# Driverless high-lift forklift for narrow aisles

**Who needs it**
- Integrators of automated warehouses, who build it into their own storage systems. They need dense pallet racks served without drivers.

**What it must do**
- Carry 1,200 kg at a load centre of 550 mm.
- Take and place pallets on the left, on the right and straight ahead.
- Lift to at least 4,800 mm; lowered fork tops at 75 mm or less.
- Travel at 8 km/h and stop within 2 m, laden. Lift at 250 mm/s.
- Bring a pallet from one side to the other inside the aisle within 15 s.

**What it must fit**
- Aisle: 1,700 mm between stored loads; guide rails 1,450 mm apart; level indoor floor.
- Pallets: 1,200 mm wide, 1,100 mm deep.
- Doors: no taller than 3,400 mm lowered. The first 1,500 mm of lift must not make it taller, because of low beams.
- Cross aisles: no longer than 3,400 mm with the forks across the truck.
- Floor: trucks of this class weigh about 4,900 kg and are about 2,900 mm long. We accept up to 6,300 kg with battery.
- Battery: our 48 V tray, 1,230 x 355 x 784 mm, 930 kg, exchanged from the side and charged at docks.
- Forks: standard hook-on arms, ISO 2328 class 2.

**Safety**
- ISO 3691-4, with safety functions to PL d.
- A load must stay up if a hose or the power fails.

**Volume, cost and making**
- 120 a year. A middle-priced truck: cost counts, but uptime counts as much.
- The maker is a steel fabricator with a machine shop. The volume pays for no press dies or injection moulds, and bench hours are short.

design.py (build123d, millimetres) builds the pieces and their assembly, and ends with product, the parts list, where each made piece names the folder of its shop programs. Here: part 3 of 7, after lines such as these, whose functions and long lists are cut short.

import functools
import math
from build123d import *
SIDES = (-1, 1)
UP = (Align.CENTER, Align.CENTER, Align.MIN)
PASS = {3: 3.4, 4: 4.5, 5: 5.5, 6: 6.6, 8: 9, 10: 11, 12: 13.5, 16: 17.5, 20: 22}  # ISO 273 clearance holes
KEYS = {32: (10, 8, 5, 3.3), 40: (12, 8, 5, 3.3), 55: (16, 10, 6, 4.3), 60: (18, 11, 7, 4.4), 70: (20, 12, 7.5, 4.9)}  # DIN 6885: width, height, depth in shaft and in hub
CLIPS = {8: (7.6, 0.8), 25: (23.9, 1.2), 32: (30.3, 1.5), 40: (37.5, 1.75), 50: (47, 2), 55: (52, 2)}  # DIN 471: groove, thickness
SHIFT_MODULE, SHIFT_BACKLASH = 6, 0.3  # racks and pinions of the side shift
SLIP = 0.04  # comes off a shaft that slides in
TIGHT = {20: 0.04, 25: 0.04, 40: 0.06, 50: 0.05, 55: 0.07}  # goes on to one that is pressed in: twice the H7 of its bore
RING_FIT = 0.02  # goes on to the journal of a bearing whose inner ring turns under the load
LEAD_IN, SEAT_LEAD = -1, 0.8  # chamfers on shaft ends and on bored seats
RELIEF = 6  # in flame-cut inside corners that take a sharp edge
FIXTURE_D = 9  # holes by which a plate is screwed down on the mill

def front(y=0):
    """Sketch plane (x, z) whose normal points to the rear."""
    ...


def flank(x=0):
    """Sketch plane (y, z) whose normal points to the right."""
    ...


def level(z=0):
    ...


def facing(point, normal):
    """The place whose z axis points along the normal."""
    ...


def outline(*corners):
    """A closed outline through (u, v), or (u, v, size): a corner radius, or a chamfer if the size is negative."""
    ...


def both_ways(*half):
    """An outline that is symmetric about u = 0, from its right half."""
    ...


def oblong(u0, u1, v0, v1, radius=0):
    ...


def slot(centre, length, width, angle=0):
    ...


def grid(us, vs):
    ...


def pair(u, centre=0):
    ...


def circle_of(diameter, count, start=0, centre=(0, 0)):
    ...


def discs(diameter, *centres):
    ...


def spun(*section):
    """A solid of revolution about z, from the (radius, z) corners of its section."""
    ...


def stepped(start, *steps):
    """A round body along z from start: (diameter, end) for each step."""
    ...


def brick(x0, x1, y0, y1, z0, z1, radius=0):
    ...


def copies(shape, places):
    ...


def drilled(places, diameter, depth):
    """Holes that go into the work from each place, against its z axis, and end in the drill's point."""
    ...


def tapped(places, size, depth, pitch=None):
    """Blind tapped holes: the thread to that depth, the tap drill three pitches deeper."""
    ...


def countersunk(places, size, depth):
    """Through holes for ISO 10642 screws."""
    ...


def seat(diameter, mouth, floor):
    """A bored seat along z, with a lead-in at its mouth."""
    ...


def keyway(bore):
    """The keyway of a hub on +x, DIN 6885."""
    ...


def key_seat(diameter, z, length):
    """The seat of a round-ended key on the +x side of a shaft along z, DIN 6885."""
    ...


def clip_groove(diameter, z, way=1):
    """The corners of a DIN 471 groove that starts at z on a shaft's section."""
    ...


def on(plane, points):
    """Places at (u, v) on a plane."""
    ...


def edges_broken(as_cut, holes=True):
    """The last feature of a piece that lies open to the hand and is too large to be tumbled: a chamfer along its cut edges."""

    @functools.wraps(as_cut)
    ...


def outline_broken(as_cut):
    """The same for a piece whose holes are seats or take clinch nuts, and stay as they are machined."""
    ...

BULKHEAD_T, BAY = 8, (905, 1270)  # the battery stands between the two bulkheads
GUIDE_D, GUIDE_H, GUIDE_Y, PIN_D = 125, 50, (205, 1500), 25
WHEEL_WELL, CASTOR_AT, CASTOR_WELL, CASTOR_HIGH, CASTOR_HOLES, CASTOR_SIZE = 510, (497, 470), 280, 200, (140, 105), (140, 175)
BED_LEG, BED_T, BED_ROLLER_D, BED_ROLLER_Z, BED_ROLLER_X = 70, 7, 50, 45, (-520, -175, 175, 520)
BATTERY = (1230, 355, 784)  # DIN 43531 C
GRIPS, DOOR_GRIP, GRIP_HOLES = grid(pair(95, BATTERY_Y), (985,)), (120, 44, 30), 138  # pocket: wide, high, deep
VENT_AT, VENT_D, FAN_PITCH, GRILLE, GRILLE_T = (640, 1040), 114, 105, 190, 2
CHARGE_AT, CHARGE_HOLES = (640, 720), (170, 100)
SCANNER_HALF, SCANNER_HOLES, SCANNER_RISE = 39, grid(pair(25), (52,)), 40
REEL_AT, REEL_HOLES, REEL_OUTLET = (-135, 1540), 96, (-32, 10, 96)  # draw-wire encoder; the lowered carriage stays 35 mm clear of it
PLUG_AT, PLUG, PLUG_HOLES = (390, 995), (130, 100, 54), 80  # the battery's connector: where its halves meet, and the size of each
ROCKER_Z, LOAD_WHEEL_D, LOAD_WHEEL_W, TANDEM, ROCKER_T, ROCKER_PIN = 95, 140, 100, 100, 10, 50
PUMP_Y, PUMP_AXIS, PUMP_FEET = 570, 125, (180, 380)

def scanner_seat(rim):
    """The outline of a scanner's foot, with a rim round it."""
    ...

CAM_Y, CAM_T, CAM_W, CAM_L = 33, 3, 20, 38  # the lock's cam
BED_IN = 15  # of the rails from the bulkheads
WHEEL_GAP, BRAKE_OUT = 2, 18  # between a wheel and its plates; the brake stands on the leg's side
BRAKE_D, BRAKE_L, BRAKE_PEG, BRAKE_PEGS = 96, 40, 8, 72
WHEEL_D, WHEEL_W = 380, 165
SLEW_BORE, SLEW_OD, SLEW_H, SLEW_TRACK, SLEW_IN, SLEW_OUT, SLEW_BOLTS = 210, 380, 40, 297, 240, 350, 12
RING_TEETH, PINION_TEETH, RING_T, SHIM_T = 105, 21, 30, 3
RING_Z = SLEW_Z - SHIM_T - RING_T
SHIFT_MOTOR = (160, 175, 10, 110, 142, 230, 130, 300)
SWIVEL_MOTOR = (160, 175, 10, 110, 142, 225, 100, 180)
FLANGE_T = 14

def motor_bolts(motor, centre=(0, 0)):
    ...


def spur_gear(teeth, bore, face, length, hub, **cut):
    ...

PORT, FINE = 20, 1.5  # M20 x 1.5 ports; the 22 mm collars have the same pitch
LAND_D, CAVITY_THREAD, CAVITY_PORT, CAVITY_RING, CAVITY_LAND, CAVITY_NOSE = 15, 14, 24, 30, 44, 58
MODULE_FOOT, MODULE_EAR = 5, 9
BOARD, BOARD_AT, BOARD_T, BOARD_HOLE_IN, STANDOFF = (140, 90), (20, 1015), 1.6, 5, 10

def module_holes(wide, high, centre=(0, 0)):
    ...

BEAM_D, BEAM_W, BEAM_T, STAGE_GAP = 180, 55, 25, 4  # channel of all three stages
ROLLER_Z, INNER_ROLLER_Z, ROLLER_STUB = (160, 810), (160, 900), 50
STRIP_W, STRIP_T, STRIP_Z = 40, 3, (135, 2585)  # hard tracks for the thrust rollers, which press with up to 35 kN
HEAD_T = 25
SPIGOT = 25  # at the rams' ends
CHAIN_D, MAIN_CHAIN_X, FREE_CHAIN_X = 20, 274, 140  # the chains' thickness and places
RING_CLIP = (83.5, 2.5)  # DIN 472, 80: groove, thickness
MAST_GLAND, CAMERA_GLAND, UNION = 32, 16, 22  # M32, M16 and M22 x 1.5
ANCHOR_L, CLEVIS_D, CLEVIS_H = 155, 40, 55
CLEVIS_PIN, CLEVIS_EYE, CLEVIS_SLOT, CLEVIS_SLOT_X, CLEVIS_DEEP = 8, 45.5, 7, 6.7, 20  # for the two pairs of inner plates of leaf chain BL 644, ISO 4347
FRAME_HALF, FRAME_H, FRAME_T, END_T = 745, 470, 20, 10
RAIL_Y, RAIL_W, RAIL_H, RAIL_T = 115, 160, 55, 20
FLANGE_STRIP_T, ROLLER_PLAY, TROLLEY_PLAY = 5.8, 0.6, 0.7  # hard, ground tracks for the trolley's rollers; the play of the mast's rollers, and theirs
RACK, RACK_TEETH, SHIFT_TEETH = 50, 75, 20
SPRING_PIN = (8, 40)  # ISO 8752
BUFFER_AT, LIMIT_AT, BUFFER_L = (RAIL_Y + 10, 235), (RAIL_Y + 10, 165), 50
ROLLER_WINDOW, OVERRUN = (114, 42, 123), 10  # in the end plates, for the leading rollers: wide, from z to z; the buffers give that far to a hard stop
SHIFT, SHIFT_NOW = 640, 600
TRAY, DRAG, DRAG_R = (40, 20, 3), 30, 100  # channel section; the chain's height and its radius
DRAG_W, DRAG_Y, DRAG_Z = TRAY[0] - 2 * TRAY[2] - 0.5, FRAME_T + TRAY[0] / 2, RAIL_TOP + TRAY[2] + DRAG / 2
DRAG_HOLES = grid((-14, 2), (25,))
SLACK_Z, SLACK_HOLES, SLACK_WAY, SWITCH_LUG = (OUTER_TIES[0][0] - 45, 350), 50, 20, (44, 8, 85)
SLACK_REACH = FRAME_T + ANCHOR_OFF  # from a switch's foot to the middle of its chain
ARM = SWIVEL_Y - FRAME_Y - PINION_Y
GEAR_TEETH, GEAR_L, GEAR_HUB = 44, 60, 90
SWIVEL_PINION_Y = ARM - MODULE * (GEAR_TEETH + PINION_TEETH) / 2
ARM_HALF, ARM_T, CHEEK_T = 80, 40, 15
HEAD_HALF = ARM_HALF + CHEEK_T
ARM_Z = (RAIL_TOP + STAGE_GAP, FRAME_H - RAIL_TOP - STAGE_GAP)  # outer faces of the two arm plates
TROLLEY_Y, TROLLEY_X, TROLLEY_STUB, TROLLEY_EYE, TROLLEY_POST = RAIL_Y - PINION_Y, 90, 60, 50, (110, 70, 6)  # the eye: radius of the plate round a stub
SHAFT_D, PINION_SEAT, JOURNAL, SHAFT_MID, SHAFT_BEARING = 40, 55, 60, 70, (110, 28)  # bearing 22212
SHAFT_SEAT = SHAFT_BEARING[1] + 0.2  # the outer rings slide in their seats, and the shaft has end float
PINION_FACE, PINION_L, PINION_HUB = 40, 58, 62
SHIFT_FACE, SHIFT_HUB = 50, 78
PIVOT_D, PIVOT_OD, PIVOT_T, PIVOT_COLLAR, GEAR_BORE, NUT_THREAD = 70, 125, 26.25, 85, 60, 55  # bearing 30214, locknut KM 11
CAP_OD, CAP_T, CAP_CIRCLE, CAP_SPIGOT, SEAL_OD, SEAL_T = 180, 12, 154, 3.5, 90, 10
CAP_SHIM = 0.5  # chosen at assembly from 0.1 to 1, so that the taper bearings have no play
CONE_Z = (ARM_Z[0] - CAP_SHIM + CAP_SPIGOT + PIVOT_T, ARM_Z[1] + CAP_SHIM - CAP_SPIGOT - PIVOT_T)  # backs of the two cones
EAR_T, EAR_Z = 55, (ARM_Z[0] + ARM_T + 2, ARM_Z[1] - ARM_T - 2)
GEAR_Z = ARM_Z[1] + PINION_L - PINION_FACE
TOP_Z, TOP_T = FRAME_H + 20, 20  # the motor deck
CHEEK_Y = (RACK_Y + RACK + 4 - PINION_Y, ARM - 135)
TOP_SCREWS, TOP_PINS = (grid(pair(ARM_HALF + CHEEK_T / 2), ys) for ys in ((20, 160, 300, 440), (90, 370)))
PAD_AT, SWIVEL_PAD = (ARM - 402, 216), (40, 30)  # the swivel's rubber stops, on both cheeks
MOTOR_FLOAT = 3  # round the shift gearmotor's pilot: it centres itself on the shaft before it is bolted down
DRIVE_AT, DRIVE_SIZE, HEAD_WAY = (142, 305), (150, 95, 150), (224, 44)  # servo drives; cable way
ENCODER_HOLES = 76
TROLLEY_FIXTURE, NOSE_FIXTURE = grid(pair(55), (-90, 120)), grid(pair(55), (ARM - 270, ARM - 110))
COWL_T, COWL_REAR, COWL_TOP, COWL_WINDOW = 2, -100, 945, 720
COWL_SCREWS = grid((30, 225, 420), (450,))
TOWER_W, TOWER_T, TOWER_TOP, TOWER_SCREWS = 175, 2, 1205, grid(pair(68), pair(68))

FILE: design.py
@outline_broken
def make_trolley_plate():
    """The outer face lies on z = 0. Its wings carry the rollers, and the shoulder before each meets the end plate once the buffer has given."""
    (back, ahead), tip, shoulder = pair(TROLLEY_EYE, TROLLEY_Y), TROLLEY_X + TROLLEY_EYE, FRAME_HALF - SHIFT - OVERRUN
    with BuildPart() as plate:
        with BuildSketch():
            add(both_ways((tip, back, TROLLEY_EYE - 5), (tip, ahead, 35), (shoulder, ahead, RELIEF), (shoulder, CHEEK_Y[0] - 35), (ARM_HALF, CHEEK_Y[0] - 10),
                          (ARM_HALF, HEAD_WAY[0] - HEAD_WAY[1])))
            add(discs(SHAFT_BEARING[0] - 12) + discs(TROLLEY_STUB, *grid(pair(TROLLEY_X), (TROLLEY_Y,))) + discs(FIXTURE_D, *TROLLEY_FIXTURE), mode=Mode.SUBTRACT)
        extrude(amount=ARM_T)
        add(seat(SHAFT_BEARING[0], 0, SHAFT_SEAT), mode=Mode.SUBTRACT)
    return plate.part


@outline_broken
def make_nose_plate():
    """The outer face lies on z = 0; the cables pass between this plate and the trolley's."""
    with BuildPart() as plate:
        with BuildSketch():
            add(both_ways((ARM_HALF, HEAD_WAY[0] + HEAD_WAY[1]), (ARM_HALF, CHEEK_Y[1] + 10), (HEAD_HALF, ARM - 40, 100), (HEAD_HALF, ARM)))
            add(discs(2 * HEAD_HALF, (0, ARM)))
            add(discs(FIXTURE_D, *NOSE_FIXTURE), mode=Mode.SUBTRACT)
        extrude(amount=ARM_T)
        add(seat(PIVOT_OD, 0, ARM_T).moved(Pos(0, ARM)), mode=Mode.SUBTRACT)
        add(tapped([Pos(x, y) * Rot(180, 0, 0) for x, y in cap_screws(ARM)], 8, 18), mode=Mode.SUBTRACT)
    return plate.part


def cap_screws(y=0):
    return circle_of(CAP_CIRCLE, 8, 22.5, (0, y))


def cheek_outline(top):
    return outline((CHEEK_Y[0], 10, 20), (110, 10, 80), (230, ARM_Z[0] - 10, 150), (CHEEK_Y[1], ARM_Z[0] - 10, 25), (CHEEK_Y[1], top), (CHEEK_Y[0], top))


@outline_broken
def make_cheek():
    """Its top edge, and the holes in it, are machined in the welded head, true to the bearing seats."""
    with BuildPart() as cheek:
        with BuildSketch(flank()):
            add(cheek_outline(TOP_Z))
            add(discs(6, *COWL_SCREWS) + discs(8, PAD_AT), mode=Mode.SUBTRACT)
        extrude(amount=CHEEK_T)
        add(tapped(on(level(TOP_Z), [(CHEEK_T / 2, y) for x, y in TOP_SCREWS if x > 0]), 8, 18), mode=Mode.SUBTRACT)
        add(drilled(on(level(TOP_Z), [(CHEEK_T / 2, y) for x, y in TOP_PINS if x > 0]), SPRING_PIN[0], SPRING_PIN[1] - TOP_T + 4), mode=Mode.SUBTRACT)
    return cheek.part


def make_head_web():
    """Keeps the box of the head square under a load at its side, and holds the camera's cable."""
    with BuildPart() as web:
        with BuildSketch(front(CHEEK_T)):
            add(oblong(*pair(ARM_HALF), ARM_Z[0] + ARM_T, ARM_Z[1] - ARM_T))
            add(discs(CAMERA_GLAND, (0, CAMERA_WAY)), mode=Mode.SUBTRACT)
        extrude(amount=CHEEK_T)
    return web.part


def make_trolley_post():
    wide, deep, wall = TROLLEY_POST
    with BuildPart() as post:
        with BuildSketch():
            RectangleRounded(wide, deep, 10)
            RectangleRounded(wide - 2 * wall, deep - 2 * wall, 10 - wall, mode=Mode.SUBTRACT)
        extrude(amount=ARM_Z[1] - ARM_Z[0] - 2 * ARM_T)
    return post.part


def make_chain_lug():
    """On the trolley post, for the drag chain's moving end."""
    deep = BUFFER_AT[0] - TROLLEY_POST[1] / 2 - (2 * DRAG_Y - FRAME_T)
    with BuildPart() as lug:
        with BuildSketch(front(deep)):
            add(oblong(-50, 10, *pair(10, -DRAG_HOLES[0][1])))
            add(discs(5, *[(x, -z) for x, z in DRAG_HOLES]), mode=Mode.SUBTRACT)
        extrude(amount=deep)
    return lug.part


def drive_screws():
    return [hole for y in DRIVE_AT for hole in module_holes(*DRIVE_SIZE[:2], (0, y))]


@outline_broken
def make_motor_deck():
    with BuildPart() as deck:
        with BuildSketch():
            add(both_ways((HEAD_HALF, COWL_REAR + 10, 15), (HEAD_HALF, ARM)))
            add(discs(2 * HEAD_HALF, (0, ARM)))
            add(discs(SHIFT_MOTOR[3] + MOTOR_FLOAT) + discs(SWIVEL_MOTOR[3], (0, SWIVEL_PINION_Y)), mode=Mode.SUBTRACT)
            add(discs(HEAD_WAY[1], (0, HEAD_WAY[0])) + discs(20, (0, ARM)), mode=Mode.SUBTRACT)
            add(discs(SHIFT_MOTOR[2], *motor_bolts(SHIFT_MOTOR), *motor_bolts(SWIVEL_MOTOR, (0, SWIVEL_PINION_Y))) + discs(PASS[8], *TOP_SCREWS)
                + discs(SPRING_PIN[0], *TOP_PINS), mode=Mode.SUBTRACT)
            add(discs(5, *drive_screws(), *grid(pair(ENCODER_HOLES / 2), (ARM,))), mode=Mode.SUBTRACT)
        extrude(amount=TOP_T)
    return deck.part


def make_pinion():
    """With the load at the side, each rack pushes with 24 kN: 280 MPa at the tooth's root, 1,000 on its greased flank."""
    return spur_gear(SHIFT_TEETH, PINION_SEAT, SHIFT_FACE, PINION_L, SHIFT_HUB, module=SHIFT_MODULE, backlash=SHIFT_BACKLASH)


def make_swivel_pinion():
    return spur_gear(PINION_TEETH, SHAFT_D, PINION_FACE, PINION_L, PINION_HUB)


SHAFT_TOP, KEY_L, PINION_KEY_L = TOP_Z + TOP_T + 75, 56, 45
SHAFT_KEYS = (ARM_Z[0] - PINION_L + SHIFT_FACE / 2, ARM_Z[1] + PINION_L - SHIFT_FACE / 2, SHAFT_TOP - 35)


def make_pinion_shaft():
    """It passes 1,450 Nm from one pinion to the other. Both are pressed on and keyed; their seats run out in tapers, and the keys end short of these."""
    end, hub, seat, mid = (SHAFT_D - SLIP / 2) / 2, (PINION_SEAT + TIGHT[PINION_SEAT]) / 2, (JOURNAL + RING_FIT) / 2, SHAFT_MID / 2
    low, high, inside, taper = ARM_Z[0] - PINION_L, ARM_Z[1] + PINION_L, SHAFT_BEARING[1], 5
    groove = lambda z, way: [(hub if r == PINION_SEAT / 2 else r, at) for r, at in clip_groove(PINION_SEAT, z, way)][::way]
    with BuildPart() as shaft:
        with BuildSketch(Plane.XZ):
            add(outline((0, low - 7), (hub, low - 7, LEAD_IN), *groove(low, -1), (hub, ARM_Z[0]), (seat, ARM_Z[0] + taper), (seat, ARM_Z[0] + inside), (mid, ARM_Z[0] + inside),
                        (mid, ARM_Z[1] - inside), (seat, ARM_Z[1] - inside), (seat, ARM_Z[1] - taper), (hub, ARM_Z[1]), *groove(high, 1), (hub, high + 7), (end, high + 22),
                        (end, SHAFT_TOP, LEAD_IN), (0, SHAFT_TOP)))
        revolve(axis=Axis.Z)
        add([key_seat(PINION_SEAT, z, PINION_KEY_L) for z in SHAFT_KEYS[:2]] + [key_seat(SHAFT_D, SHAFT_KEYS[2], KEY_L)], mode=Mode.SUBTRACT)
    return shaft.part


EAR_KEYS, EAR_KEY_L = (EAR_Z[0] + EAR_T / 2, EAR_Z[1] - EAR_T / 2), 50
NUT_TOP, STUB_D, STUB_TOP = GEAR_Z + GEAR_L + 15, 12, TOP_Z + TOP_T + 20

def make_pivot_shaft():
    journal, seat, relief, gear_top = (PIVOT_D - SLIP / 2) / 2, (GEAR_BORE - SLIP / 2) / 2, NUT_THREAD / 2 - 1.5, GEAR_Z + GEAR_L
    with BuildPart() as shaft:
        with BuildSketch(Plane.XZ):
            add(outline((0, ARM_Z[0] - CAP_T - 2), (journal, ARM_Z[0] - CAP_T - 2, -2), (journal, EAR_Z[1]), (PIVOT_COLLAR / 2, EAR_Z[1]),
                        (PIVOT_COLLAR / 2, CONE_Z[1], LEAD_IN), (journal, CONE_Z[1]),
                        (journal, GEAR_Z, LEAD_IN), (seat, GEAR_Z), (seat, gear_top - 1), (relief, gear_top - 1), (relief, gear_top + 2.5),
                        (NUT_THREAD / 2, gear_top + 2.5), (NUT_THREAD / 2, NUT_TOP, -1.5), ((STUB_D - SLIP) / 2, NUT_TOP),
                        ((STUB_D - SLIP) / 2, STUB_TOP, LEAD_IN), (0, STUB_TOP)))
        revolve(axis=Axis.Z)
        add([key_seat(PIVOT_D, z, EAR_KEY_L) for z in EAR_KEYS] + [key_seat(GEAR_BORE, GEAR_Z + GEAR_L / 2, KEY_L)], mode=Mode.SUBTRACT)
    return shaft.part


def make_pivot_spacer():
    with BuildPart() as spacer:
        with BuildSketch(Plane.XZ):
            add(oblong(PIVOT_D / 2 + 0.05, PIVOT_COLLAR / 2, CONE_Z[0], EAR_Z[0], LEAD_IN / 2))
        revolve(axis=Axis.Z)
    return spacer.part


def make_pivot_cap():
    """The flange lies on z = 0, and the spigot goes down to the bearing's cup."""
    spigot = PIVOT_OD / 2 - 0.1
    with BuildPart() as cap:
        with BuildSketch(Plane.XZ):
            add(outline((SEAL_OD / 2, CAP_T, LEAD_IN), (SEAL_OD / 2, CAP_T - SEAL_T), (PIVOT_D / 2 + 3, CAP_T - SEAL_T), (PIVOT_D / 2 + 3, 0), (PIVOT_OD / 2 - 7, 0),
                        (PIVOT_OD / 2 - 7, -CAP_SPIGOT),
                        (spigot, -CAP_SPIGOT, LEAD_IN), (spigot, 0), (CAP_OD / 2, 0), (CAP_OD / 2, CAP_T, LEAD_IN)))
        revolve(axis=Axis.Z)
        add(countersunk(on(level(CAP_T), cap_screws()), 8, CAP_T), mode=Mode.SUBTRACT)
    return cap.part


def make_cap_shim():
    with BuildPart() as shim:
        with BuildSketch():
            Circle(CAP_OD / 2 - 1)
            add(discs(PIVOT_OD + 0.6) + discs(PASS[8], *cap_screws()), mode=Mode.SUBTRACT)
        extrude(amount=CAP_SHIM)
    return shim.part


def make_swivel_gear():
    return spur_gear(GEAR_TEETH, GEAR_BORE, PINION_FACE, GEAR_L, GEAR_HUB)


def cowl_plan(wall, start):
    half = HEAD_HALF + wall
    return (oblong(-half, half, start, ARM) + discs(2 * half, (0, ARM))).face()


@edges_broken
def make_cowl():
    """The orange band round the head's motors."""
    with BuildPart() as cowl:
        with BuildSketch(level(ARM_Z[1] + 4)):
            add(cowl_plan(COWL_T, COWL_REAR))
            add(cowl_plan(0, COWL_REAR - 10), mode=Mode.SUBTRACT)
        extrude(amount=COWL_TOP - ARM_Z[1] - 4)
        with BuildSketch(flank()):
            add(outline((COWL_REAR - 10, COWL_WINDOW + 20), (CHEEK_Y[0] + 30, COWL_SCREWS[0][1] - 22, 30), (ARM - 200, COWL_SCREWS[0][1] - 22, 60),
                        (ARM - 110, ARM_Z[1] - 6), (COWL_REAR - 10, ARM_Z[1] - 6)))
            add(discs(PASS[6], *COWL_SCREWS))
            add(oblong(COWL_REAR - 10, COWL_REAR + 16, COWL_TOP - 16, COWL_TOP + 10) - discs(32, (COWL_REAR + 16, COWL_TOP - 16)))
        extrude(amount=2 * HEAD_HALF, both=True, mode=Mode.SUBTRACT)
    return cowl.part


def make_cowl_top():
    under = COWL_TOP - COWL_T
    with BuildPart() as top:
        with BuildSketch(flank(-HEAD_HALF)):
            add(outline((COWL_REAR, COWL_WINDOW), (COWL_REAR, COWL_TOP, 12), (ARM + HEAD_HALF, COWL_TOP), (ARM + HEAD_HALF, under),
                        (COWL_REAR + COWL_T, under, 12 - COWL_T), (COWL_REAR + COWL_T, COWL_WINDOW)))
        extrude(amount=2 * HEAD_HALF)
        with BuildSketch(level(COWL_WINDOW)):
            add(cowl_plan(0, COWL_REAR))
            add(discs(SHIFT_MOTOR[6] + 30) + discs(PASS[6], *TOWER_SCREWS), mode=Mode.SUBTRACT)
        extrude(amount=COWL_TOP, mode=Mode.INTERSECT)
    return top.part


TOWER_FLOOR_T = 6


def make_tower():
    with BuildPart() as tower:
        with BuildSketch():
            RectangleRounded(TOWER_W, TOWER_W, 6)
            RectangleRounded(TOWER_W - 2 * TOWER_T, TOWER_W - 2 * TOWER_T, 6 - TOWER_T, mode=Mode.SUBTRACT)
        extrude(amount=TOWER_TOP - COWL_TOP - TOWER_FLOOR_T - TOWER_T)
    return tower.part


def make_tower_floor():
    with BuildPart() as floor:
        with BuildSketch():
            RectangleRounded(TOWER_W, TOWER_W, 6)
            add(discs(SHIFT_MOTOR[6] + 30) + discs(6, *TOWER_SCREWS), mode=Mode.SUBTRACT)
        extrude(amount=TOWER_FLOOR_T)
    return floor.part


def make_tower_lid():
    with BuildPart() as lid:
        with BuildSketch():
            RectangleRounded(TOWER_W, TOWER_W, 6)
        extrude(amount=TOWER_T)
    return lid.part


# ---------------------------------------------------------------- fork carriage: about the swivel axis, forks along +x
FORK_FACE = 210
FORK_L, FORK_W, FORK_T, FORK_Y, FORK_DROP = 1100, 122, 45, 240, 152  # ISO 2328 class 2B
PLATE_W, PLATE_H, PLATE_T = 860, 407, 40  # ISO 2328 class 2
LIP, LIP_H, LIP_ANGLE = 16, 13, 20
PLATE_FACE = FORK_FACE - FORK_T
PLATE_BACK = PLATE_FACE - PLATE_T
LIP_ROOT = LIP + LIP_H * math.tan(math.radians(LIP_ANGLE))
NOTCH_Y, NOTCH_W, LATCH_X = (155, FORK_Y, 314), 16, PLATE_FACE - 11
REST_T, REST_TOP, REST_SCREWS = 12, 710, grid((PLATE_FACE - PLATE_T / 2,), (70, 200, 335))
CAMERA_Z, CAMERA_HOLES, CAMERA_WAY, CAMERA_PLATE_T = -118, 100, 235, 12  # the camera looks along the blades, into a pallet's pockets
HUB_Z, HUB_HOLES, SEATED_AT = 95, 120, (73, -95)  # the sensors' hub; the switch that sees a pallet's deck at the heels
TIP_NOTCH, TIP_Z = (60, 30), FORK_T - FORK_DROP - 7.5  # in each tip, for a sensor that looks past the load
HOOK_H = 33
EAR_FIXTURE, PLATE_FIXTURE = [(-52, 0), *grid((70,), pair(70))], grid((-400, -100, 100, 400), (PLATE_H / 2 - 45, PLATE_H / 2 + 70))


def fork_plate_outline():
    with BuildSketch() as sketch:
        add(oblong(*pair(PLATE_W / 2), 0, PLATE_H))
        add([oblong(*sorted((s * 135, s * 375)), 105, PLATE_H - 110, 30) for s in SIDES], mode=Mode.SUBTRACT)
        add([slot((s * y, PLATE_H), 2 * LIP_H, NOTCH_W, 90) for y in NOTCH_Y for s in SIDES], mode=Mode.SUBTRACT)
    return sketch.sketch.face()


@edges_broken
def make_fork_plate():
    with BuildPart() as plate:
        with BuildSketch(flank(PLATE_BACK)):
            add(fork_plate_outline())
            add(discs(CAMERA_GLAND, (0, CAMERA_WAY)) + discs(FIXTURE_D, *PLATE_FIXTURE), mode=Mode.SUBTRACT)
        extrude(amount=PLATE_T)
        with BuildSketch(front()):  # the two hook lips
            add([outline((PLATE_BACK, edge), (PLATE_FACE - LIP, edge), (PLATE_FACE - LIP_ROOT, root), (PLATE_BACK, root))
                 for edge, root in ((0, LIP_H), (PLATE_H, PLATE_H - LIP_H))])
        extrude(amount=PLATE_W / 2, both=True, mode=Mode.SUBTRACT)
        add(tapped([facing((x, s * PLATE_W / 2, z), (0, s, 0)) for s in SIDES for x, z in REST_SCREWS], 12, 24), mode=Mode.SUBTRACT)
        add(tapped(on(flank(PLATE_FACE), grid(pair(HUB_HOLES / 2), (HUB_Z,))), 5, 16), mode=Mode.SUBTRACT)
    return plate.part


def make_camera_bracket():
    """Welded under the fork plate, between the forks at their narrowest."""
    half = NOTCH_Y[0] - FORK_W / 2 - 4
    with BuildPart() as bracket:
        with BuildSketch(flank(PLATE_BACK)):
            add(both_ways((half, 10 - FORK_DROP, 15), (half, LIP_H)))
            add(discs(5, *grid(pair(CAMERA_HOLES / 2), (CAMERA_Z,))) + discs(12, SEATED_AT), mode=Mode.SUBTRACT)
        extrude(amount=CAMERA_PLATE_T)
    return bracket.part


def ear_outline():
    return outline((PLATE_BACK, -110), (PLATE_BACK, 110), (PLATE_BACK - 15, 110), (-68, 56, 55), (-68, -56, 55), (PLATE_BACK - 15, -110))


def make_ear():
    with BuildPart() as ear:
        with BuildSketch():
            add(ear_outline())
            add(discs(FIXTURE_D, *EAR_FIXTURE) + [keyway(PIVOT_D)], mode=Mode.SUBTRACT)
        extrude(amount=EAR_T)
        add(seat(PIVOT_D, EAR_T, 0), mode=Mode.SUBTRACT)
    return ear.part


def fork_outline():
    heel, top, tip, back, play = -FORK_DROP, PLATE_H + HOOK_H, FORK_FACE + FORK_L, PLATE_BACK + 2, 0.4
    return outline((FORK_FACE, heel + FORK_T, 25), (tip, heel + FORK_T, 4), (tip, heel + FORK_T - 12, 4), (tip - 600, heel, 1000), (PLATE_FACE, heel, 55),
                   (PLATE_FACE, -HOOK_H, 5), (back, -HOOK_H + 8, 8), (back, LIP_H - 1), (PLATE_FACE - LIP_ROOT - play, LIP_H - 1), (PLATE_FACE - LIP - play, -play),
                   (PLATE_FACE, -play),
                   (PLATE_FACE, PLATE_H), (PLATE_FACE - LIP - play, PLATE_H), (PLATE_FACE - LIP_ROOT - play / 2, PLATE_H - LIP_H + 1), (back, PLATE_H - LIP_H + 1),
                   (back, top, 10), (FORK_FACE, top, 15))


TIP_SEAT = facing((FORK_FACE + FORK_L - TIP_NOTCH[0], 0, TIP_Z), (1, 0, 0))
TIP_THREAD, FORK_BORE = 30, 7
HEEL_OUTLET = Vector(PLATE_FACE - 20, 0, FORK_T / 2 - FORK_DROP)


def fork():
    """Forged, with machined hooks; the tip sensor's lead lies in a bore along the blade's neutral axis."""
    start = (TIP_SEAT * Pos(0, 0, 1 - TIP_THREAD)).position
    with BuildPart() as arm:
        with BuildSketch(front(FORK_W / 2)):
            add(fork_outline())
        extrude(amount=FORK_W)
        add(stepped(PLATE_H - LIP_H, (20, PLATE_H + HOOK_H)).moved(Pos(LATCH_X, 0)), mode=Mode.SUBTRACT)  # M20 for the latch pin
        add(brick(*pair(TIP_NOTCH[0], FORK_FACE + FORK_L), *pair(TIP_NOTCH[1] / 2), -FORK_DROP, 0, 6), mode=Mode.SUBTRACT)
        add(stepped(-TIP_THREAD, (8, 0)).moved(TIP_SEAT), mode=Mode.SUBTRACT)
        add(stepped(0, (FORK_BORE, (HEEL_OUTLET - start).length)).moved(facing(start, HEEL_OUTLET - start)), mode=Mode.SUBTRACT)
    return arm.part


@edges_broken
def make_backrest_side():
    with BuildPart() as side:
        with BuildSketch(front(REST_T)):
            add(outline((PLATE_BACK, 25, 10), (FORK_FACE - 25, 25, 10), (FORK_FACE, PLATE_H, 100), (FORK_FACE, REST_TOP, 8), (PLATE_BACK + 25, REST_TOP, 25),
                        (PLATE_BACK, PLATE_H, 100)))
            add(discs(PASS[12], *REST_SCREWS), mode=Mode.SUBTRACT)
        extrude(amount=REST_T)
    return side.part


GRID_T, GRID_Z = 8, PLATE_H + HOOK_H + 45


@edges_broken
def make_backrest_grid():
    with BuildPart() as rest:
        with BuildSketch(flank()):
            add(oblong(*pair(PLATE_W / 2), GRID_Z, REST_TOP - 8))
            add([oblong(*pair(52, 136 * (k - 2.5)), GRID_Z + 35, REST_TOP - 43, 12) for k in range(6)], mode=Mode.SUBTRACT)
        extrude(amount=GRID_T)
    return rest.part


# ---------------------------------------------------------------- standard parts
HEADS = {3: (5.5, 2.5), 4: (7, 3), 5: (8.5, 4), 6: (10, 5), 8: (13, 6), 10: (16, 8), 12: (18, 10), 16: (24, 14), 20: (30, 17)}  # ISO 4762: head, key


def hexagon(across, z0, z1):
    return Solid.extrude(level(z0) * outline(*circle_of(across / math.cos(math.pi / 6), 6)), (0, 0, z1 - z0))


def solid(plus, minus=()):
    """A bought part, from the bodies that make it up and those that are taken out of it."""
    with BuildPart() as part:
        add(plus)
        if minus:
            add(list(minus), mode=Mode.SUBTRACT)
    return part.part


def ring(inside, outside, z0, z1, edge=0):
    return spun((inside / 2, z0), (outside / 2, z0, edge), (outside / 2, z1, edge), (inside / 2, z1))


def shank(size, length):
    return [(0, -length), (size / 2, -length, -0.1 * size)]


@functools.cache
def cap_screw(size, length):
    head, key = HEADS[size]
    return solid(spun(*shank(size, length), (size / 2, 0), (head / 2, 0), (head / 2, size, -0.1 * size), (0, size)), [hexagon(key, 0.45 * size, size)])


@functools.cache
def button_screw(size, length):
    high = 0.55 * size
    return solid(spun(*shank(size, length), (size / 2, 0), (0.875 * size, 0), (0.875 * size, 0.15 * high), (0.68 * size, 0.65 * high), (0.4 * size, high), (0, high)),
                 [hexagon(0.62 * size, 0.35 * high, high)])


@functools.cache
def sunk_screw(size, length):
    return solid(spun(*shank(size, length), (size / 2, -0.62 * size), (1.12 * size, 0), (0, 0)), [hexagon(0.62 * size, -0.4 * size, 0)])


def tapping_screw(length):
    return solid(spun((0, -length), (0.4, -length), (2.1, 3.4 - length), (2.1, 0), (4, 0), (4, 3.1, 1.4), (0, 3.1)),
                 [brick(-2, 2, -0.4, 0.4, 1.5, 3.1), brick(-0.4, 0.4, -2, 2, 1.5, 3.1)])


def nut(size, across, high):
    return solid(hexagon(across, 0, high), [stepped(0, (size, high))])


CLIP_LUGS = {8: (3.2, 1.5, 1.2, 2.4, 1.8), 25: (4.4, 3, 2, 4, 4.2), 32: (5.2, 3.6, 2.5, 5, 4.7), 40: (6, 4.4, 2.5, 5, 5.6),
             50: (6.9, 5.1, 2.5, 6, 6.2), 55: (7.2, 5.4, 2.5, 6, 6.5)}  # lug's height, ring's width, plier hole, lug's width, gap


def circlip(diameter):
    (groove, thick), (lug, band, hole, wide, gap) = CLIPS[diameter], CLIP_LUGS[diameter]
    inner, across = groove / 2, gap / 2 + wide / 2
    with BuildPart() as clip:
        with BuildSketch() as sketch:
            with Locations((0, 0.2 * band)):
                Circle(inner + 0.8 * band)
            with Locations((-across, -0.6 * inner), (across, -0.6 * inner)):
                Rectangle(wide, inner + lug, align=(Align.CENTER, Align.MAX))
            Circle(inner + lug, mode=Mode.INTERSECT)
            Circle(inner, mode=Mode.SUBTRACT)
            Rectangle(gap, inner + 2 * lug, align=(Align.CENTER, Align.MAX), mode=Mode.SUBTRACT)
            fillet(sketch.vertices(), 0.15 * band)
            add(discs(hole, *grid(pair(across), (-math.sqrt((inner + lug - hole) ** 2 - across**2),))), mode=Mode.SUBTRACT)
        extrude(amount=thick)
    return clip.part


def bore_clip():
    outer, lug, band, hole, gap = RING_CLIP[0] / 2, 8.5, 7, 3, 10
    reach, across = outer - lug + hole, gap / 2 + hole
    turn = math.asin(across / reach)
    with BuildPart() as clip:
        with BuildSketch() as sketch:
            Circle(outer + band)
            add(discs(2 * outer - 1.6 * band, (0, -0.2 * band)), mode=Mode.SUBTRACT)
            with Locations(Rot(0, 0, math.degrees(turn)) * Pos(-gap / 4, -outer)):
                Rectangle(2 * hole + gap / 2, 2 * lug)
            mirror(about=Plane.YZ)
            Circle(outer, mode=Mode.INTERSECT)
            Rectangle(gap, 2 * outer, align=(Align.CENTER, Align.MAX), mode=Mode.SUBTRACT)
            fillet(sketch.vertices(), 0.2 * band)
            add(discs(hole, *grid(pair(across), (-reach * math.cos(turn),))), mode=Mode.SUBTRACT)
        extrude(amount=RING_CLIP[1])
    return clip.part


def anchor_pin():
    """Its head bears on z = 0."""
    shank, groove = CLEVIS_PIN / 2 - 0.03, clip_groove(CLEVIS_PIN, CLEVIS_D + 0.3)
    return solid(spun((0, -3), (6, -3, LEAD_IN / 2), (6, 0), (shank, 0), *[(min(r, shank), z) for r, z in groove], (shank, CLEVIS_D + 4, LEAD_IN / 2), (0, CLEVIS_D + 4)))


def spring_pin(diameter, long):
    """Driven in against z."""
    outer, inner = diameter / 2, diameter / 2 - 1.5
    return solid(spun((inner, 0), (outer - 0.75, 0), (outer, -1.8), (outer, 1.8 - long), (outer - 0.75, -long), (inner, -long)),
                 [brick(*pair(0.48), -2 * outer, 0, -long, 0)])


def key(diameter, length):
    """About the axis of its shaft."""
    width, high, depth, _ = KEYS[diameter]
    return solid(Solid.extrude(flank(diameter / 2 - depth) * slot((0, 0), length, width, 90), (high, 0, 0)))


def inner_ring(bore, outside, wide):
    """A rolling bearing about z = 0; its row of balls or rollers is drawn as one ridge."""
    track, ball = (bore + outside) / 4, (outside - bore) / 8
    return solid(spun((bore / 2, -wide / 2, LEAD_IN), (track - 0.2, -wide / 2), (track - 0.2, -ball), (track + ball, 0), (track - 0.2, ball), (track - 0.2, wide / 2),
                      (bore / 2, wide / 2, LEAD_IN)))


def outer_ring(bore, outside, wide):
    track, ball = (bore + outside) / 4 + 0.1, (outside - bore) / 8
    return solid(spun((outside / 2, -wide / 2, LEAD_IN), (outside / 2, wide / 2, LEAD_IN), (track + 3, wide / 2), (track + 3, ball), (track - 0.2, ball),
                      (track + ball, 0), (track - 0.2, -ball), (track + 3, -ball), (track + 3, -wide / 2)))


CUP_W, CUP_TRACK = 21, (51.6, 57.6)


def taper_cup():
    """30214; the back of the cup lies on z = 0."""
    return solid(spun((CUP_TRACK[0], 0), (PIVOT_OD / 2, 0, -1.5), (PIVOT_OD / 2, CUP_W), (CUP_TRACK[1], CUP_W)))


def taper_cone():
    track = lambda z: CUP_TRACK[0] + (CUP_TRACK[1] - CUP_TRACK[0]) * z / CUP_W - 0.04
    return solid(spun((PIVOT_D / 2, 2.25), (42, 2.25), (42, 5), (track(3.5), 3.5), (track(19.5), 19.5), (48, 22), (48, PIVOT_T), (PIVOT_D / 2, PIVOT_T, -2)))


def shaft_seal(shaft, bore, wide):
    return solid(spun((shaft / 2, 0), (bore / 2, 0, -0.5), (bore / 2, wide), (bore / 2 - 2, wide), (bore / 2 - 2, 2.5), (shaft / 2 + 3, 2.5), (shaft / 2 + 3, wide - 2),
                      (shaft / 2, wide - 2)))


def locknut():
    return solid(ring(NUT_THREAD, 75, 0, 11, -1.5), copies(brick(34.5, 40, -3.5, 3.5, 0, 11), [Rot(0, 0, 90 * k) for k in range(4)]))


SHOULDERS = {8: (6, 11, 13, 5.5, 4), 16: (12, 18, 24, 11, 8)}  # ISO 7379: thread and its length, head and its height, key


def shoulder_screw(diameter, long):
    size, reach, head, high, across = SHOULDERS[diameter]
    return solid(stepped(-reach, (size, 0), (diameter - SLIP, long), (head, long + high)), [hexagon(across, long + high / 2, long + high)])


def combined_roller(diameter, wide, stub, stub_length, reach, cross):
    """Its stub goes in at z = 0; a small cross roller in the end takes the side thrust."""
    thrust = stepped(-cross[1] / 2, (cross[0], cross[1] / 2)).moved(facing((0, 0, reach - cross[0] / 2), (0, 1, 0)))
    return solid([spun((0, -stub_length), (stub / 2, -stub_length, LEAD_IN), (stub / 2, 0), (stub / 2 + 8, 0), (stub / 2 + 8, STAGE_GAP), (diameter / 2, STAGE_GAP, -2),
                       (diameter / 2, STAGE_GAP + wide, -2), (0, STAGE_GAP + wide)), thrust])


def mast_roller():
    return combined_roller(BEAM_D - 2 * BEAM_T - ROLLER_PLAY, 25, ROLLER_STUB, BEAM_T, STAGE_GAP + BEAM_W - BEAM_T - STRIP_T - 0.3, (40, 26))


def trolley_roller():
    return combined_roller(RAIL_W - 2 * (RAIL_T + FLANGE_STRIP_T) - TROLLEY_PLAY, 30, TROLLEY_STUB, ARM_T - 4, STAGE_GAP + RAIL_H - RAIL_T - STRIP_T - 0.3, (40, 26))


GRIP_FLANGE = 3


def door_grip():
    wide, high, deep = DOOR_GRIP
    return solid([brick(*pair(GRIP_HOLES / 2 + 8), *pair(high / 2 + 6), 0, GRIP_FLANGE, 8), brick(*pair(wide / 2), *pair(high / 2), -deep, 1, 8)],
                 [brick(*pair(wide / 2 - 2), *pair(high / 2 - 2), 2 - deep, GRIP_FLANGE, 6), *drilled(on(level(GRIP_FLANGE), grid(pair(GRIP_HOLES / 2), (0,))), PASS[4], GRIP_FLANGE)])


def buffer(diameter, length):
    return solid(spun((0, 0), (diameter / 2, 0), (diameter / 2, length, 6), (0, length)), [stepped(0, (10, 15))])


# ---------------------------------------------------------------- wheels
CORE_D = 38


def wheel_core(wide):
    """The inner rings of a wheel's two bearings, and the sleeve between them."""
    ridge = lambda z: [(CORE_D / 2, z - 5), (CORE_D / 2 + 5, z), (CORE_D / 2, z + 5)]
    return solid(spun((PIN_D / 2, -wide / 2), (CORE_D / 2, -wide / 2), *ridge(12 - wide / 2), *ridge(wide / 2 - 12), (CORE_D / 2, wide / 2), (PIN_D / 2, wide / 2)))


def wheel_body(diameter, wide, core):
    r = CORE_D / 2 + 0.08
    groove = lambda z: [(r, z + 5), (r + 5, z), (r, z - 5)]
    return solid(spun((r, -wide / 2), (31, -wide / 2), (31, 2 - wide / 2), (diameter / 2 - 16, 2 - wide / 2), (diameter / 2 - 16, -wide / 2),
                      (diameter / 2, -wide / 2, 6), (diameter / 2, wide / 2, 6),
                      (diameter / 2 - 16, wide / 2), (diameter / 2 - 16, wide / 2 - 2), (31, wide / 2 - 2), (31, wide / 2), (r, wide / 2), *groove(core / 2 - 12),
                      *groove(12 - core / 2)))


BRAKE_BACK = LOAD_WHEEL_W / 2 + BRAKE_OUT  # from the middle of its wheel
BRAKE_FACE, BRAKE_AIR = BRAKE_BACK - BRAKE_L, 0.3


def load_wheel_core():
    """It lies between the rocker's plate and the brake."""
    return solid([wheel_core(2 * BRAKE_FACE), ring(PIN_D, CORE_D, -LOAD_WHEEL_W / 2 - WHEEL_GAP, -BRAKE_FACE)])


def load_wheel():
    return solid(wheel_body(LOAD_WHEEL_D, LOAD_WHEEL_W, 2 * BRAKE_FACE), [stepped(BRAKE_FACE - BRAKE_AIR, (BRAKE_D + 4, LOAD_WHEEL_W))])


def wheel_brake():
    """Two pegs pass its torque to the rocker. Magnet, springs and the two discs, which the wheel's hub drives, are drawn as one piece"""
    pegs = copies(stepped(-1, (BRAKE_PEG - 0.2, ROCKER_T - 2)), on(level(BRAKE_BACK), grid(pair(BRAKE_PEGS / 2), (0,))))
    return solid([ring(PIN_D, BRAKE_D, BRAKE_FACE, BRAKE_BACK, LEAD_IN), *pegs])


CASTOR_D, CASTOR_W, CASTOR_TRAIL, CASTOR_PLATE = 160, 50, 50, 8
# The wheel sits in a swing arm, which a die spring presses down with 1.6 kN at the wheel and 80 N/mm, so that the drive wheel keeps the rear's weight.
# After 8 mm up or down, the axle's ends meet their holes in the fork.
CASTOR_HUB, CASTOR_PIVOT, CASTOR_PIN, CASTOR_TRAVEL = (-CASTOR_TRAIL, CASTOR_D / 2 - CASTOR_HIGH), (50, -125), 20, 8
CASTOR_SWING = math.degrees(2 * math.asin(CASTOR_TRAVEL / 2 / math.dist(CASTOR_HUB, CASTOR_PIVOT)))
SPRING_Y, SPRING_Z, SPRING_OD, SPRING_WIRE, SPRING_TURNS = (43, 107), -65, 40, 8.5, 6  # 76 long when free
SWING_X, FORK_X = (27, 34), (34.3, 42.3)  # the arm's and the fork's plates


def castor_plate():
    return solid([brick(*pair(CASTOR_SIZE[0] / 2), *pair(CASTOR_SIZE[1] / 2), -CASTOR_PLATE, 0, 10), stepped(-36, (50, -30), (24, -16), (90, -CASTOR_PLATE))],
                 drilled(on(level(), grid(pair(CASTOR_HOLES[1] / 2), pair(CASTOR_HOLES[0] / 2))), PASS[10], 9))


def side_plates(shape, between):
    return [Solid.extrude(flank(x) * shape, (between[1] - between[0], 0, 0)) for x in (-between[1], between[0])]


def cross_bar(centre, diameter, half):
    return stepped(-half, (diameter, half)).moved(facing((0, *centre), (1, 0, 0)))


def spring_seat(y, way, half):
    """A wall with a spigot for the spring."""
    return [brick(-half, half, *sorted((y, y - 8 * way)), *pair(23, SPRING_Z)), stepped(-1, (SPRING_OD - 2 * SPRING_WIRE - 1, 10)).moved(facing((0, y, SPRING_Z), (0, way, 0)))]


def castor_fork():
    (y, z), nose = CASTOR_HUB, SPRING_Y[1] + 8
    leg = outline((-44, -17), (y - 32, z + 10, 20), (y - 32, z - 30, 20), (CASTOR_PIVOT[0] + 25, z - 30, 20), (nose, SPRING_Z - 23), (nose, SPRING_Z + 23), (44, -24), (44, -17))
    return solid([brick(*pair(FORK_X[1]), *pair(44), -29.9, -16.1), *side_plates(leg, FORK_X), cross_bar(CASTOR_PIVOT, CASTOR_PIN, FORK_X[1] + 2),
                  *spring_seat(SPRING_Y[1], -1, FORK_X[1])], [stepped(-40, (24.1, 0)), cross_bar(CASTOR_HUB, CASTOR_PIN + 2 * CASTOR_TRAVEL, FORK_X[1])])


def castor_arm():
    (y, z), (pivot, low) = CASTOR_HUB, CASTOR_PIVOT
    plate = outline((y - 20, z - 20, 18), (pivot + 20, low - 20, 18), (pivot + 20, low + 15, 18), (SPRING_Y[0], SPRING_Z + 23), (SPRING_Y[0] - 20, SPRING_Z + 23), (y - 20, z + 15, 18))
    return solid([*side_plates(plate, SWING_X), cross_bar(CASTOR_HUB, CASTOR_PIN, FORK_X[1] + 2), *spring_seat(SPRING_Y[0], 1, SWING_X[1])],
                 [cross_bar(CASTOR_PIVOT, CASTOR_PIN + 0.08, FORK_X[1])])


def castor_spring():
    """Along z at its fitted length, with ground ends."""
    long, radius = SPRING_Y[1] - SPRING_Y[0], (SPRING_OD - SPRING_WIRE) / 2
    with BuildPart() as spring:
        with BuildLine() as path:
            coil = Helix(long / SPRING_TURNS, long, radius)
        with BuildSketch(Plane(coil @ 0, z_dir=coil % 0)):
            Circle(SPRING_WIRE / 2)
        sweep(path=path.line, is_frenet=True)
        Box(2 * SPRING_OD, 2 * SPRING_OD, long, align=UP, mode=Mode.INTERSECT)
    return spring.part


def castor_wheel():
    return solid(spun((10.04, -26.9), (22, -26.9), (26, -10), (60, -10), (64, -CASTOR_W / 2), (CASTOR_D / 2, -CASTOR_W / 2, 8), (CASTOR_D / 2, CASTOR_W / 2, 8),
                      (64, CASTOR_W / 2), (60, 10), (26, 10), (22, 26.9), (10.04, 26.9)))


def bed_roller():
    half = (BAY[1] - BAY[0]) / 2 - BED_IN
    return solid(stepped(-half - 3, (15, BED_T - half + 0.3), (BED_ROLLER_D, half - BED_T - 0.3), (15, half + 3)))


TYRE_BAND, WHEEL_WEB, WHEEL_CIRCLE = 300, 20, 110


def drive_tyre():
    return solid(spun((TYRE_BAND / 2, -WHEEL_W / 2), (WHEEL_D / 2, 6 - WHEEL_W / 2, 12), (WHEEL_D / 2, WHEEL_W / 2 - 6, 12), (TYRE_BAND / 2, WHEEL_W / 2)))


def wheel_centre():
    rim, half = TYRE_BAND / 2, WHEEL_W / 2
    return solid(spun((30, 0), (rim - 18, 0, 15), (rim - 14, -half), (rim, -half), (rim, half), (rim - 14, half), (rim - 18, WHEEL_WEB, 15), (30, WHEEL_WEB)),
                 drilled(on(level(WHEEL_WEB), circle_of(WHEEL_CIRCLE, 6)), PASS[16], 22))


# ---------------------------------------------------------------- drive unit, about the steering axis; gears in oil are drawn without their teeth
AXLE = facing((0, 0, WHEEL_D / 2), (1, 0, 0))
LAY_X, HELICAL_Z, NECK_TOP = 130, (392, 418), 560
MOTOR_D, MOTOR_L, MOTOR_CIRCLE, MOTOR_SHAFT, MOTOR_FLANGE = 220, 320, 186, 28, 20


def input_pinion(play=0):
    return stepped(HELICAL_Z[0] - 15 * play, (52 + 30 * play, HELICAL_Z[1] + 15 * play), (44 + play, NECK_TOP - 5), *([(130, NECK_TOP)] if play else []))


def layshaft(play=0):
    room = 30 * play
    return stepped(270 - room, (40 + room, 302 + room), (34 + play, HELICAL_Z[0] - room / 2), (207 + room, HELICAL_Z[1] + room / 2),
                   (34 + play, 427 + play)).moved(Pos(LAY_X, 0))


def output_hub(play=0):
    room = 30 * play
    return stepped(2, (59.9, WHEEL_WEB), (150 + room, 46), (70 + play, LAY_X + 21 - 25 * room / 3), (220 + room, 172 + room / 30), (60 + play, 192 + play))


def gearbox_case():
    top = RING_Z - 20
    helical = Solid.extrude(level(HELICAL_Z[0] - 8) * slot((LAY_X / 2, 0), LAY_X + 232, 232), (0, 0, top - HELICAL_Z[0] + 8))
    return solid([stepped(HELICAL_Z[1] + 2, (290, RING_Z), (SLEW_BORE - 0.1, NECK_TOP)), helical, brick(96, 176, -72, 72, WHEEL_D / 2, HELICAL_Z[0] - 4, 20),
                  spun((0, 48), (62, 48), (80, 92), (125, 92, 12), (125, 200, 20), (0, 200)).moved(AXLE)],
                 [input_pinion(0.1), layshaft(0.1), output_hub(0.1).moved(AXLE), *copies(stepped(-24, (12, 0)), on(level(RING_Z), circle_of(SLEW_IN, SLEW_BOLTS))),
                  *copies(stepped(-26, (10, 0)), on(level(NECK_TOP), circle_of(MOTOR_CIRCLE, 4, 45)))])


def gearbox_pinion():
    return solid(input_pinion(), [stepped(NECK_TOP - 66, (MOTOR_SHAFT, NECK_TOP))])


def gearbox_hub():
    return solid(output_hub(), copies(stepped(WHEEL_WEB, (16, 46)), on(level(), circle_of(WHEEL_CIRCLE, 6))))


def motor_rotor(play=0):
    return stepped(-64, (MOTOR_SHAFT + play, 60 - play), (124 + 10 * play, MOTOR_L - 60 + play), (MOTOR_SHAFT + play, MOTOR_L + 8 - play),
                   (116 + 10 * play, MOTOR_L + 18 + play), (20 + play, MOTOR_L + 90 + play))


def traction_motor():
    ribs = [ring(MOTOR_D - 10, MOTOR_D + 2, z, z + 9) for z in range(50, MOTOR_L - 50, 20)]
    studs = copies(stepped(0, (12, 24)), on(level(MOTOR_L - 20), grid((-135,), (-32, 0, 32))))
    return solid([stepped(-4, (129.9, 0), (MOTOR_D, MOTOR_L)), brick(-152, -100, -52, 52, MOTOR_L - 44, MOTOR_L - 20, 8), *studs],
                 [motor_rotor(0.1), *ribs, *copies(stepped(-1, (PASS[10], MOTOR_FLANGE)), on(level(), circle_of(MOTOR_CIRCLE, 4, 45))),
                  *copies(brick(MOTOR_CIRCLE / 2 - 11, MOTOR_D, -11, 11, MOTOR_FLANGE, MOTOR_L, 10), [Rot(0, 0, 45 + 90 * k) for k in range(4)])])


def traction_brake():
    return solid([spun((0, MOTOR_L), (76, MOTOR_L), (76, MOTOR_L + 62, 4), (36, MOTOR_L + 62), (36, MOTOR_L + 100, 4), (0, MOTOR_L + 100)),
                  brick(30, 52, -9, 9, MOTOR_L + 70, MOTOR_L + 88)], [motor_rotor(0.1)])


def slewing_ring(outer):
    track, roller, way = SLEW_TRACK / 2 + (0.1 if outer else 0), 11, 1 if outer else -1
    edge = (SLEW_OD if outer else SLEW_BORE) / 2
    body = spun((track + way * 0.2, 0), (edge, 0, -2), (edge, SLEW_H, -2), (track + way * 0.2, SLEW_H), (track, SLEW_H / 2 + roller), (track + roller, SLEW_H / 2),
                (track, SLEW_H / 2 - roller))
    if outer:
        return solid(body, copies(stepped(0, (12, SLEW_H)), on(level(), circle_of(SLEW_OUT, SLEW_BOLTS, 15))))
    return solid(body, copies(stepped(0, (PASS[12], SLEW_H - 13), (20, SLEW_H)), on(level(), circle_of(SLEW_IN, SLEW_BOLTS))))


# servo gearmotors: the flange bears on z = 0 and the output points down
def servo_rotor(motor, play=0):
    reducer, motor_d, long = motor[5:]
    return stepped(reducer - 50, (22 + play, reducer + 25 - play), (0.5 * motor_d + 10 * play, reducer + 0.55 * long + play), (16 + play, reducer + 0.65 * long - play),
                   (0.65 * motor_d + 10 * play, reducer + 0.68 * long + play), (12 + play, reducer + long - 12 + play))


def carrier(motor, start, neck, play=0):
    return stepped(start, (neck + play, FLANGE_T + 12 - play), (motor[4] - 30 + 10 * play, motor[5] - 20 + play))


def gearmotor_case(motor, neck):
    flange, _, bolt, pilot, reducer_d, reducer, motor_d, long = motor
    top = reducer + long
    body = spun((0, -5), (pilot / 2 - 0.05, -5, LEAD_IN), (pilot / 2 - 0.05, 0), (reducer_d / 2, 0), (reducer_d / 2, reducer, -3), (motor_d / 2, reducer),
                (motor_d / 2, top - 36), (motor_d / 2 - 8, top - 36), (motor_d / 2 - 8, top, 6), (0, top))
    plugs = copies(stepped(0, (22, 16)), on(level(top), grid((0,), pair(18))))
    return solid([body, brick(*pair(flange / 2), *pair(flange / 2), 0, FLANGE_T, 10), *plugs],
                 [servo_rotor(motor, 0.1), carrier(motor, -6, neck, 0.1), *drilled(on(level(FLANGE_T), motor_bolts(motor)), PASS[bolt], FLANGE_T)])


def gearmotor_output(motor, shaft, shoulder, hub):
    """A keyed shaft for a pinion whose hub is that long and starts that far down."""
    end, groove = -shoulder - hub, clip_groove(shaft, -shoulder - hub, -1)[::-1]
    return solid([carrier(motor, -shoulder, shaft + 15),
                  spun((0, end - 6), (shaft / 2 - 0.01, end - 6, LEAD_IN), *[(min(r, shaft / 2 - 0.01), z) for r, z in groove], (shaft / 2 - 0.01, 1 - shoulder),
                       (0, 1 - shoulder))],
                 [servo_rotor(motor, 0.5), key_seat(shaft, end + hub / 2, KEY_L)])


def hollow_output(motor):
    deep = SHAFT_TOP - TOP_Z - TOP_T + 3
    return solid(carrier(motor, -5, 70), [servo_rotor(motor, 0.5), stepped(-5, (SHAFT_D, deep)), Solid.extrude(level(-5) * keyway(SHAFT_D), (0, 0, deep + 5))])


# ---------------------------------------------------------------- hydraulics
PISTON, RAM_PISTON_Z, FREE_PISTON_Z = 40, 800, 480


def ram_port(outside, piston_z):
    return facing((0, 4 - outside / 2, piston_z - 25), (0, -1, 0))


def barrel(foot, spigot, outside, bore, rod, piston_z, stroke, top, collar=()):
    """Single-acting; the tube below the piston is a plain stand."""
    port = ram_port(outside, piston_z)
    return solid([stepped(foot - spigot, (SPIGOT - SLIP, foot), (outside, top)), *collar],
                 [stepped(piston_z, (bore, piston_z + stroke + PISTON), (rod + 0.1, top)), stepped(foot + 40, (bore, piston_z - 50)),
                  stepped(-16, (16, 0), (30, 6)).moved(port), stepped(foot - spigot, (12, foot - spigot + 30))])


def piston_rod(bore, rod, piston_z, shoulder):
    return solid(stepped(piston_z, (bore - 0.1, piston_z + PISTON), (rod, shoulder), (SPIGOT - SLIP, shoulder + HEAD_T - 1)),
                 [stepped(shoulder - 8, (12, shoulder + HEAD_T))])


def screw_in(thread, depth, across, *steps, bore=0, nose=()):
    """A valve or fitting: its thread goes in at z = 0, under a hexagon."""
    return solid([stepped(-depth, (thread, 1), *steps), hexagon(across, 0, 12), *nose], [stepped(-depth, (bore, steps[-1][1]))] if bore else [])


def cartridge(*steps):
    """The O-ring on its nose seals in the cavity's land; it is drawn in one piece with the valve, which is shut"""
    sleeve, tip = LAND_D - 0.1, 1 - CAVITY_LAND
    return screw_in(PORT, CAVITY_THREAD - 1, 27, *steps, nose=[stepped(tip, (sleeve, tip + 3), (LAND_D, tip + 7), (sleeve, 0))])


def union():
    """A bulkhead union; its hexagon bears on z = 0."""
    return screw_in(UNION, UNION_REACH, 27, (20, UNION_REACH), bore=10)


UNION_REACH = 36


PUMP_MOTOR_L, PUMP_L, PUMP_BOLTS = 340, 120, grid((0,), pair(53.2))  # two-bolt flange SAE J744 A


def pump_motor():
    """Along z, with its feet toward -y."""
    half = PUMP_MOTOR_L / 2
    feet = [brick(*pair(PUMP_FEET[0] / 2 + 16), -PUMP_AXIS, 14 - PUMP_AXIS, *pair(46, z))
            for z in pair(PUMP_FEET[1] / 2 - 30)] + [brick(-60, 60, -PUMP_AXIS + 10, -80, *pair(16, z)) for z in pair(half - 35)]
    studs = copies(stepped(0, (12, 24)), [facing((x, 128, -60), (0, 1, 0)) for x in (-32, 0, 32)])
    return solid([spun((0, -half), (108, -half, 12), (108, half, 6), (0, half)), *feet, brick(-52, 52, 90, 128, -85, -35), *studs],
                 [*[ring(206, 220, z, z + 9) for z in range(-20, 80, 20)], stepped(half - 6, (82.6, half)),
                  *copies(stepped(half - 24, (10, half)), on(level(), PUMP_BOLTS)),
                  *drilled([facing((x, 14 - PUMP_AXIS, z), (0, 1, 0)) for x, z in grid(pair(PUMP_FEET[0] / 2), pair(PUMP_FEET[1] / 2))], PASS[10], 15)])


def gear_pump():
    flange = Solid.extrude(slot((0, 0), 130, 60, 90), (0, 0, 14))
    ports = [stepped(0, (30, 66)).moved(facing((0, 0, 70), way)) for way in ((-1, 0, 0), (1, 0, 0))]
    return solid([stepped(-5, (82.5, 0)), flange, brick(-52, 52, -44, 44, 0, PUMP_L, 22), *ports], drilled(on(level(14), PUMP_BOLTS), PASS[10], 15))


LID_DOWN = 44

def battery():
    """Sealed cells and their management under a lid, in a ballasted steel tray with lifting eyes; it gives off no gas."""
    long, wide, high = BATTERY
    tray = solid(brick(*pair(long / 2), *pair(wide / 2), 0, high, 8),
                 [brick(*pair(long / 2 - 6), *pair(wide / 2 - 6), high - LID_DOWN, high, 3), *copies(stepped(-long, (28, long)), on(flank(), grid(pair(90), (high - 24,))))])
    return solid([tray, brick(200, 500, *pair(110), high - LID_DOWN - 1, high - 12, 10)])


# ---------------------------------------------------------------- electrics
def terminals(wide, high, studs):
    return [((k - (studs - 1) / 2) * min(36, wide / (studs + 0.3)), high / 2 - 2 * MODULE_EAR - 14) for k in range(studs)]


def module(wide, high, deep, studs=0, fins=False):
    """A housed unit on a base with four holes, a keyed plug, and its power terminals."""
    half = high / 2 - 2 * MODULE_EAR
    plus = [brick(*pair(wide / 2), *pair(high / 2), 0, MODULE_FOOT, 6), brick(*pair(wide / 2 - 2), *pair(half), 0, deep - 16, 8)]
    plus += copies(stepped(deep - 17, (16, deep - 10), (8, deep)), on(level(), terminals(wide, high, studs)))
    plus += [brick(*pair(min(30, wide / 4)), 8 - half, 24 - half, deep - 17, deep)]
    minus = drilled(on(level(MODULE_FOOT), module_holes(wide, high)), PASS[5], MODULE_FOOT + 1)
    if fins:
        minus += [brick(*pair(3, x), 30 - half, half - 4, deep - 24, deep) for x in range(16 - int(wide / 2), int(wide / 2) - 12, 14)]
    return solid(plus, minus)


def battery_socket():
    long, wide, high = PLUG
    return solid(brick(-long, 0, *pair(wide / 2), 0, high, 6),
                 [brick(-30, 0, *pair(wide / 2 - 5), 6, high - 5), *drilled(on(level(high), grid((-long / 2,), pair(PLUG_HOLES / 2))), PASS[6], high + 1)])


def battery_plug():
    long, wide, high = PLUG
    handle = Solid.extrude(front(8) * (oblong(15, long - 15, high - 6, high + 45, 5) - oblong(27, long - 27, high, high + 33, 5)).face(), (0, -16, 0))
    return solid([brick(0, long, *pair(wide / 2), 1, high, 6), brick(-29, 1, *pair(wide / 2 - 5.1), 6.1, high - 5.1), handle])


def gland(thread, depth, across, high, cable, leads=(0,)):
    # body, seal and dome nut as one piece
    return solid([spun((0, -depth), (thread / 2, -depth), (thread / 2, 0.4 * high), (across / 2, 0.4 * high), (across / 2, high, 0.12 * across), (0, high)),
                  hexagon(across, 0, 0.24 * high)], [stepped(-depth, (cable + 0.1, high)).moved(Pos(x, 0)) for x in leads])


def scanner():
    """It looks toward -y."""
    return solid([Solid.extrude(scanner_seat(0), (0, 0, EAR)), brick(*pair(SCANNER_HALF), *pair(SCANNER_HALF), 0, 54, 12), spun((0, 54), (30, 54), (38, 86), (38, 92, 3), (0, 92))],
                 drilled(on(level(EAR), SCANNER_HOLES), PASS[6], EAR + 1))


SLACK_BODY = (32, 28)  # square, and high


def slack_switch():
    """The taut chain holds its plunger in; a slack one is folded aside by it."""
    (wide, high), edge = SLACK_BODY, CHAIN_D / 2 - SLACK_REACH
    return eared(SLACK_HOLES, EAR, 5, brick(*pair(wide / 2), *pair(wide / 2), 0, high, 3), stepped(edge, (SLACK_WAY - 2, edge + 5), (10, -FRAME_T), (16, 1)))


def height_encoder():
    return eared(REEL_HOLES, EAR, 6, brick(-40, 40, -28, 28, 0, 84, 6), stepped(0, (12, REEL_OUTLET[2])).moved(Pos(*REEL_OUTLET[:2])))


DRAG_WALL = 1.5


def drag_bend():
    """The links that stand in the drag chain's bend, and the last two that lie in the tray."""
    with BuildPart() as bend:
        with BuildSketch(flank()) as section:
            with Locations((0, -DRAG_R)):
                Rectangle(DRAG_W, DRAG)
                Rectangle(DRAG - 2 * DRAG_WALL, DRAG - 2 * DRAG_WALL, mode=Mode.SUBTRACT)
        revolve(axis=Axis.Y, revolution_arc=180)
        extrude(section.sketch, amount=50)
    return bend.part


def drag_end():
    """An end link; the chain leaves toward -x."""
    half, face = DRAG / 2, FRAME_T - DRAG_Y
    return solid([brick(0, 10, face, half, -half, half), brick(-22, 10, face, face + 3, half - 1, 35)],
                 [brick(0, 10, *pair(half - DRAG_WALL), *pair(half - DRAG_WALL)), *drilled(on(front(face), DRAG_HOLES), PASS[5], 3)])


def grommet(hole, panel):
    """The panel lies under z = 0."""
    outer, inner, lip = hole / 2 + 3, hole / 2 - 4, 2.5
    return solid(spun((inner, lip, 1), (outer, lip, 1), (outer, 0), (hole / 2, 0), (hole / 2, -panel), (outer, -panel), (outer, -panel - lip, 1),
                      (inner, -panel - lip, 1)))


def standoff():
    return solid([hexagon(5.5, 0, STANDOFF), stepped(-6, (3, 0))], [stepped(3, (3, STANDOFF))])


FAN, FAN_T = 120, 38


def fan_frame():
    struts = [brick(-58, 58, -3, 3, 0, 4), brick(-3, 3, -58, 58, 0, 4), stepped(0, (44, 4), (8, 30), (12, 33))]
    return solid([solid(brick(*pair(FAN / 2), *pair(FAN / 2), 0, FAN_T, 6),
                        [stepped(0, (VENT_D, FAN_T)), *drilled(on(level(FAN_T), grid(pair(FAN_PITCH / 2), pair(FAN_PITCH / 2))), PASS[4], FAN_T)]), *struts])


def fan_rotor():
    blades = [brick(20, 53, -14, 14, -0.8, 0.8).moved(Rot(0, 0, 360 * k / 7) * Pos(0, 0, 20) * Rot(40, 0, 0)) for k in range(7)]
    return solid([ring(8.1, 46, 4.1, 29.9), *blades])


def side_unit(deep, *details):
    """The charging plate and the service screen share one set of holes."""
    return solid([brick(*pair(CHARGE_HOLES[0] / 2 + 14), *pair(CHARGE_HOLES[1] / 2 + 14), 0, 8, 10), brick(*pair(74), *pair(58), 0, deep, 8), *details],
                 drilled(on(level(8), grid(pair(CHARGE_HOLES[0] / 2), pair(CHARGE_HOLES[1] / 2))), PASS[6], 9))


def stop_button():
    return solid(spun((0, -48), (9.5, -48), (9.5, -16), (11, -16), (11, 0), (15, 0), (15, 8), (10, 8), (10, 14), (20, 14), (20, 27, 7), (0, 29)))


def lock_body():
    return solid(spun((0, -CAM_Y), (9, -CAM_Y), (9, -24), (11, -24), (11, 0), (27, 0), (27, 7, 5), (15, 9), (15, 6), (0, 6)), [stepped(-CAM_Y, (12.1, 0), (14.1, 7))])
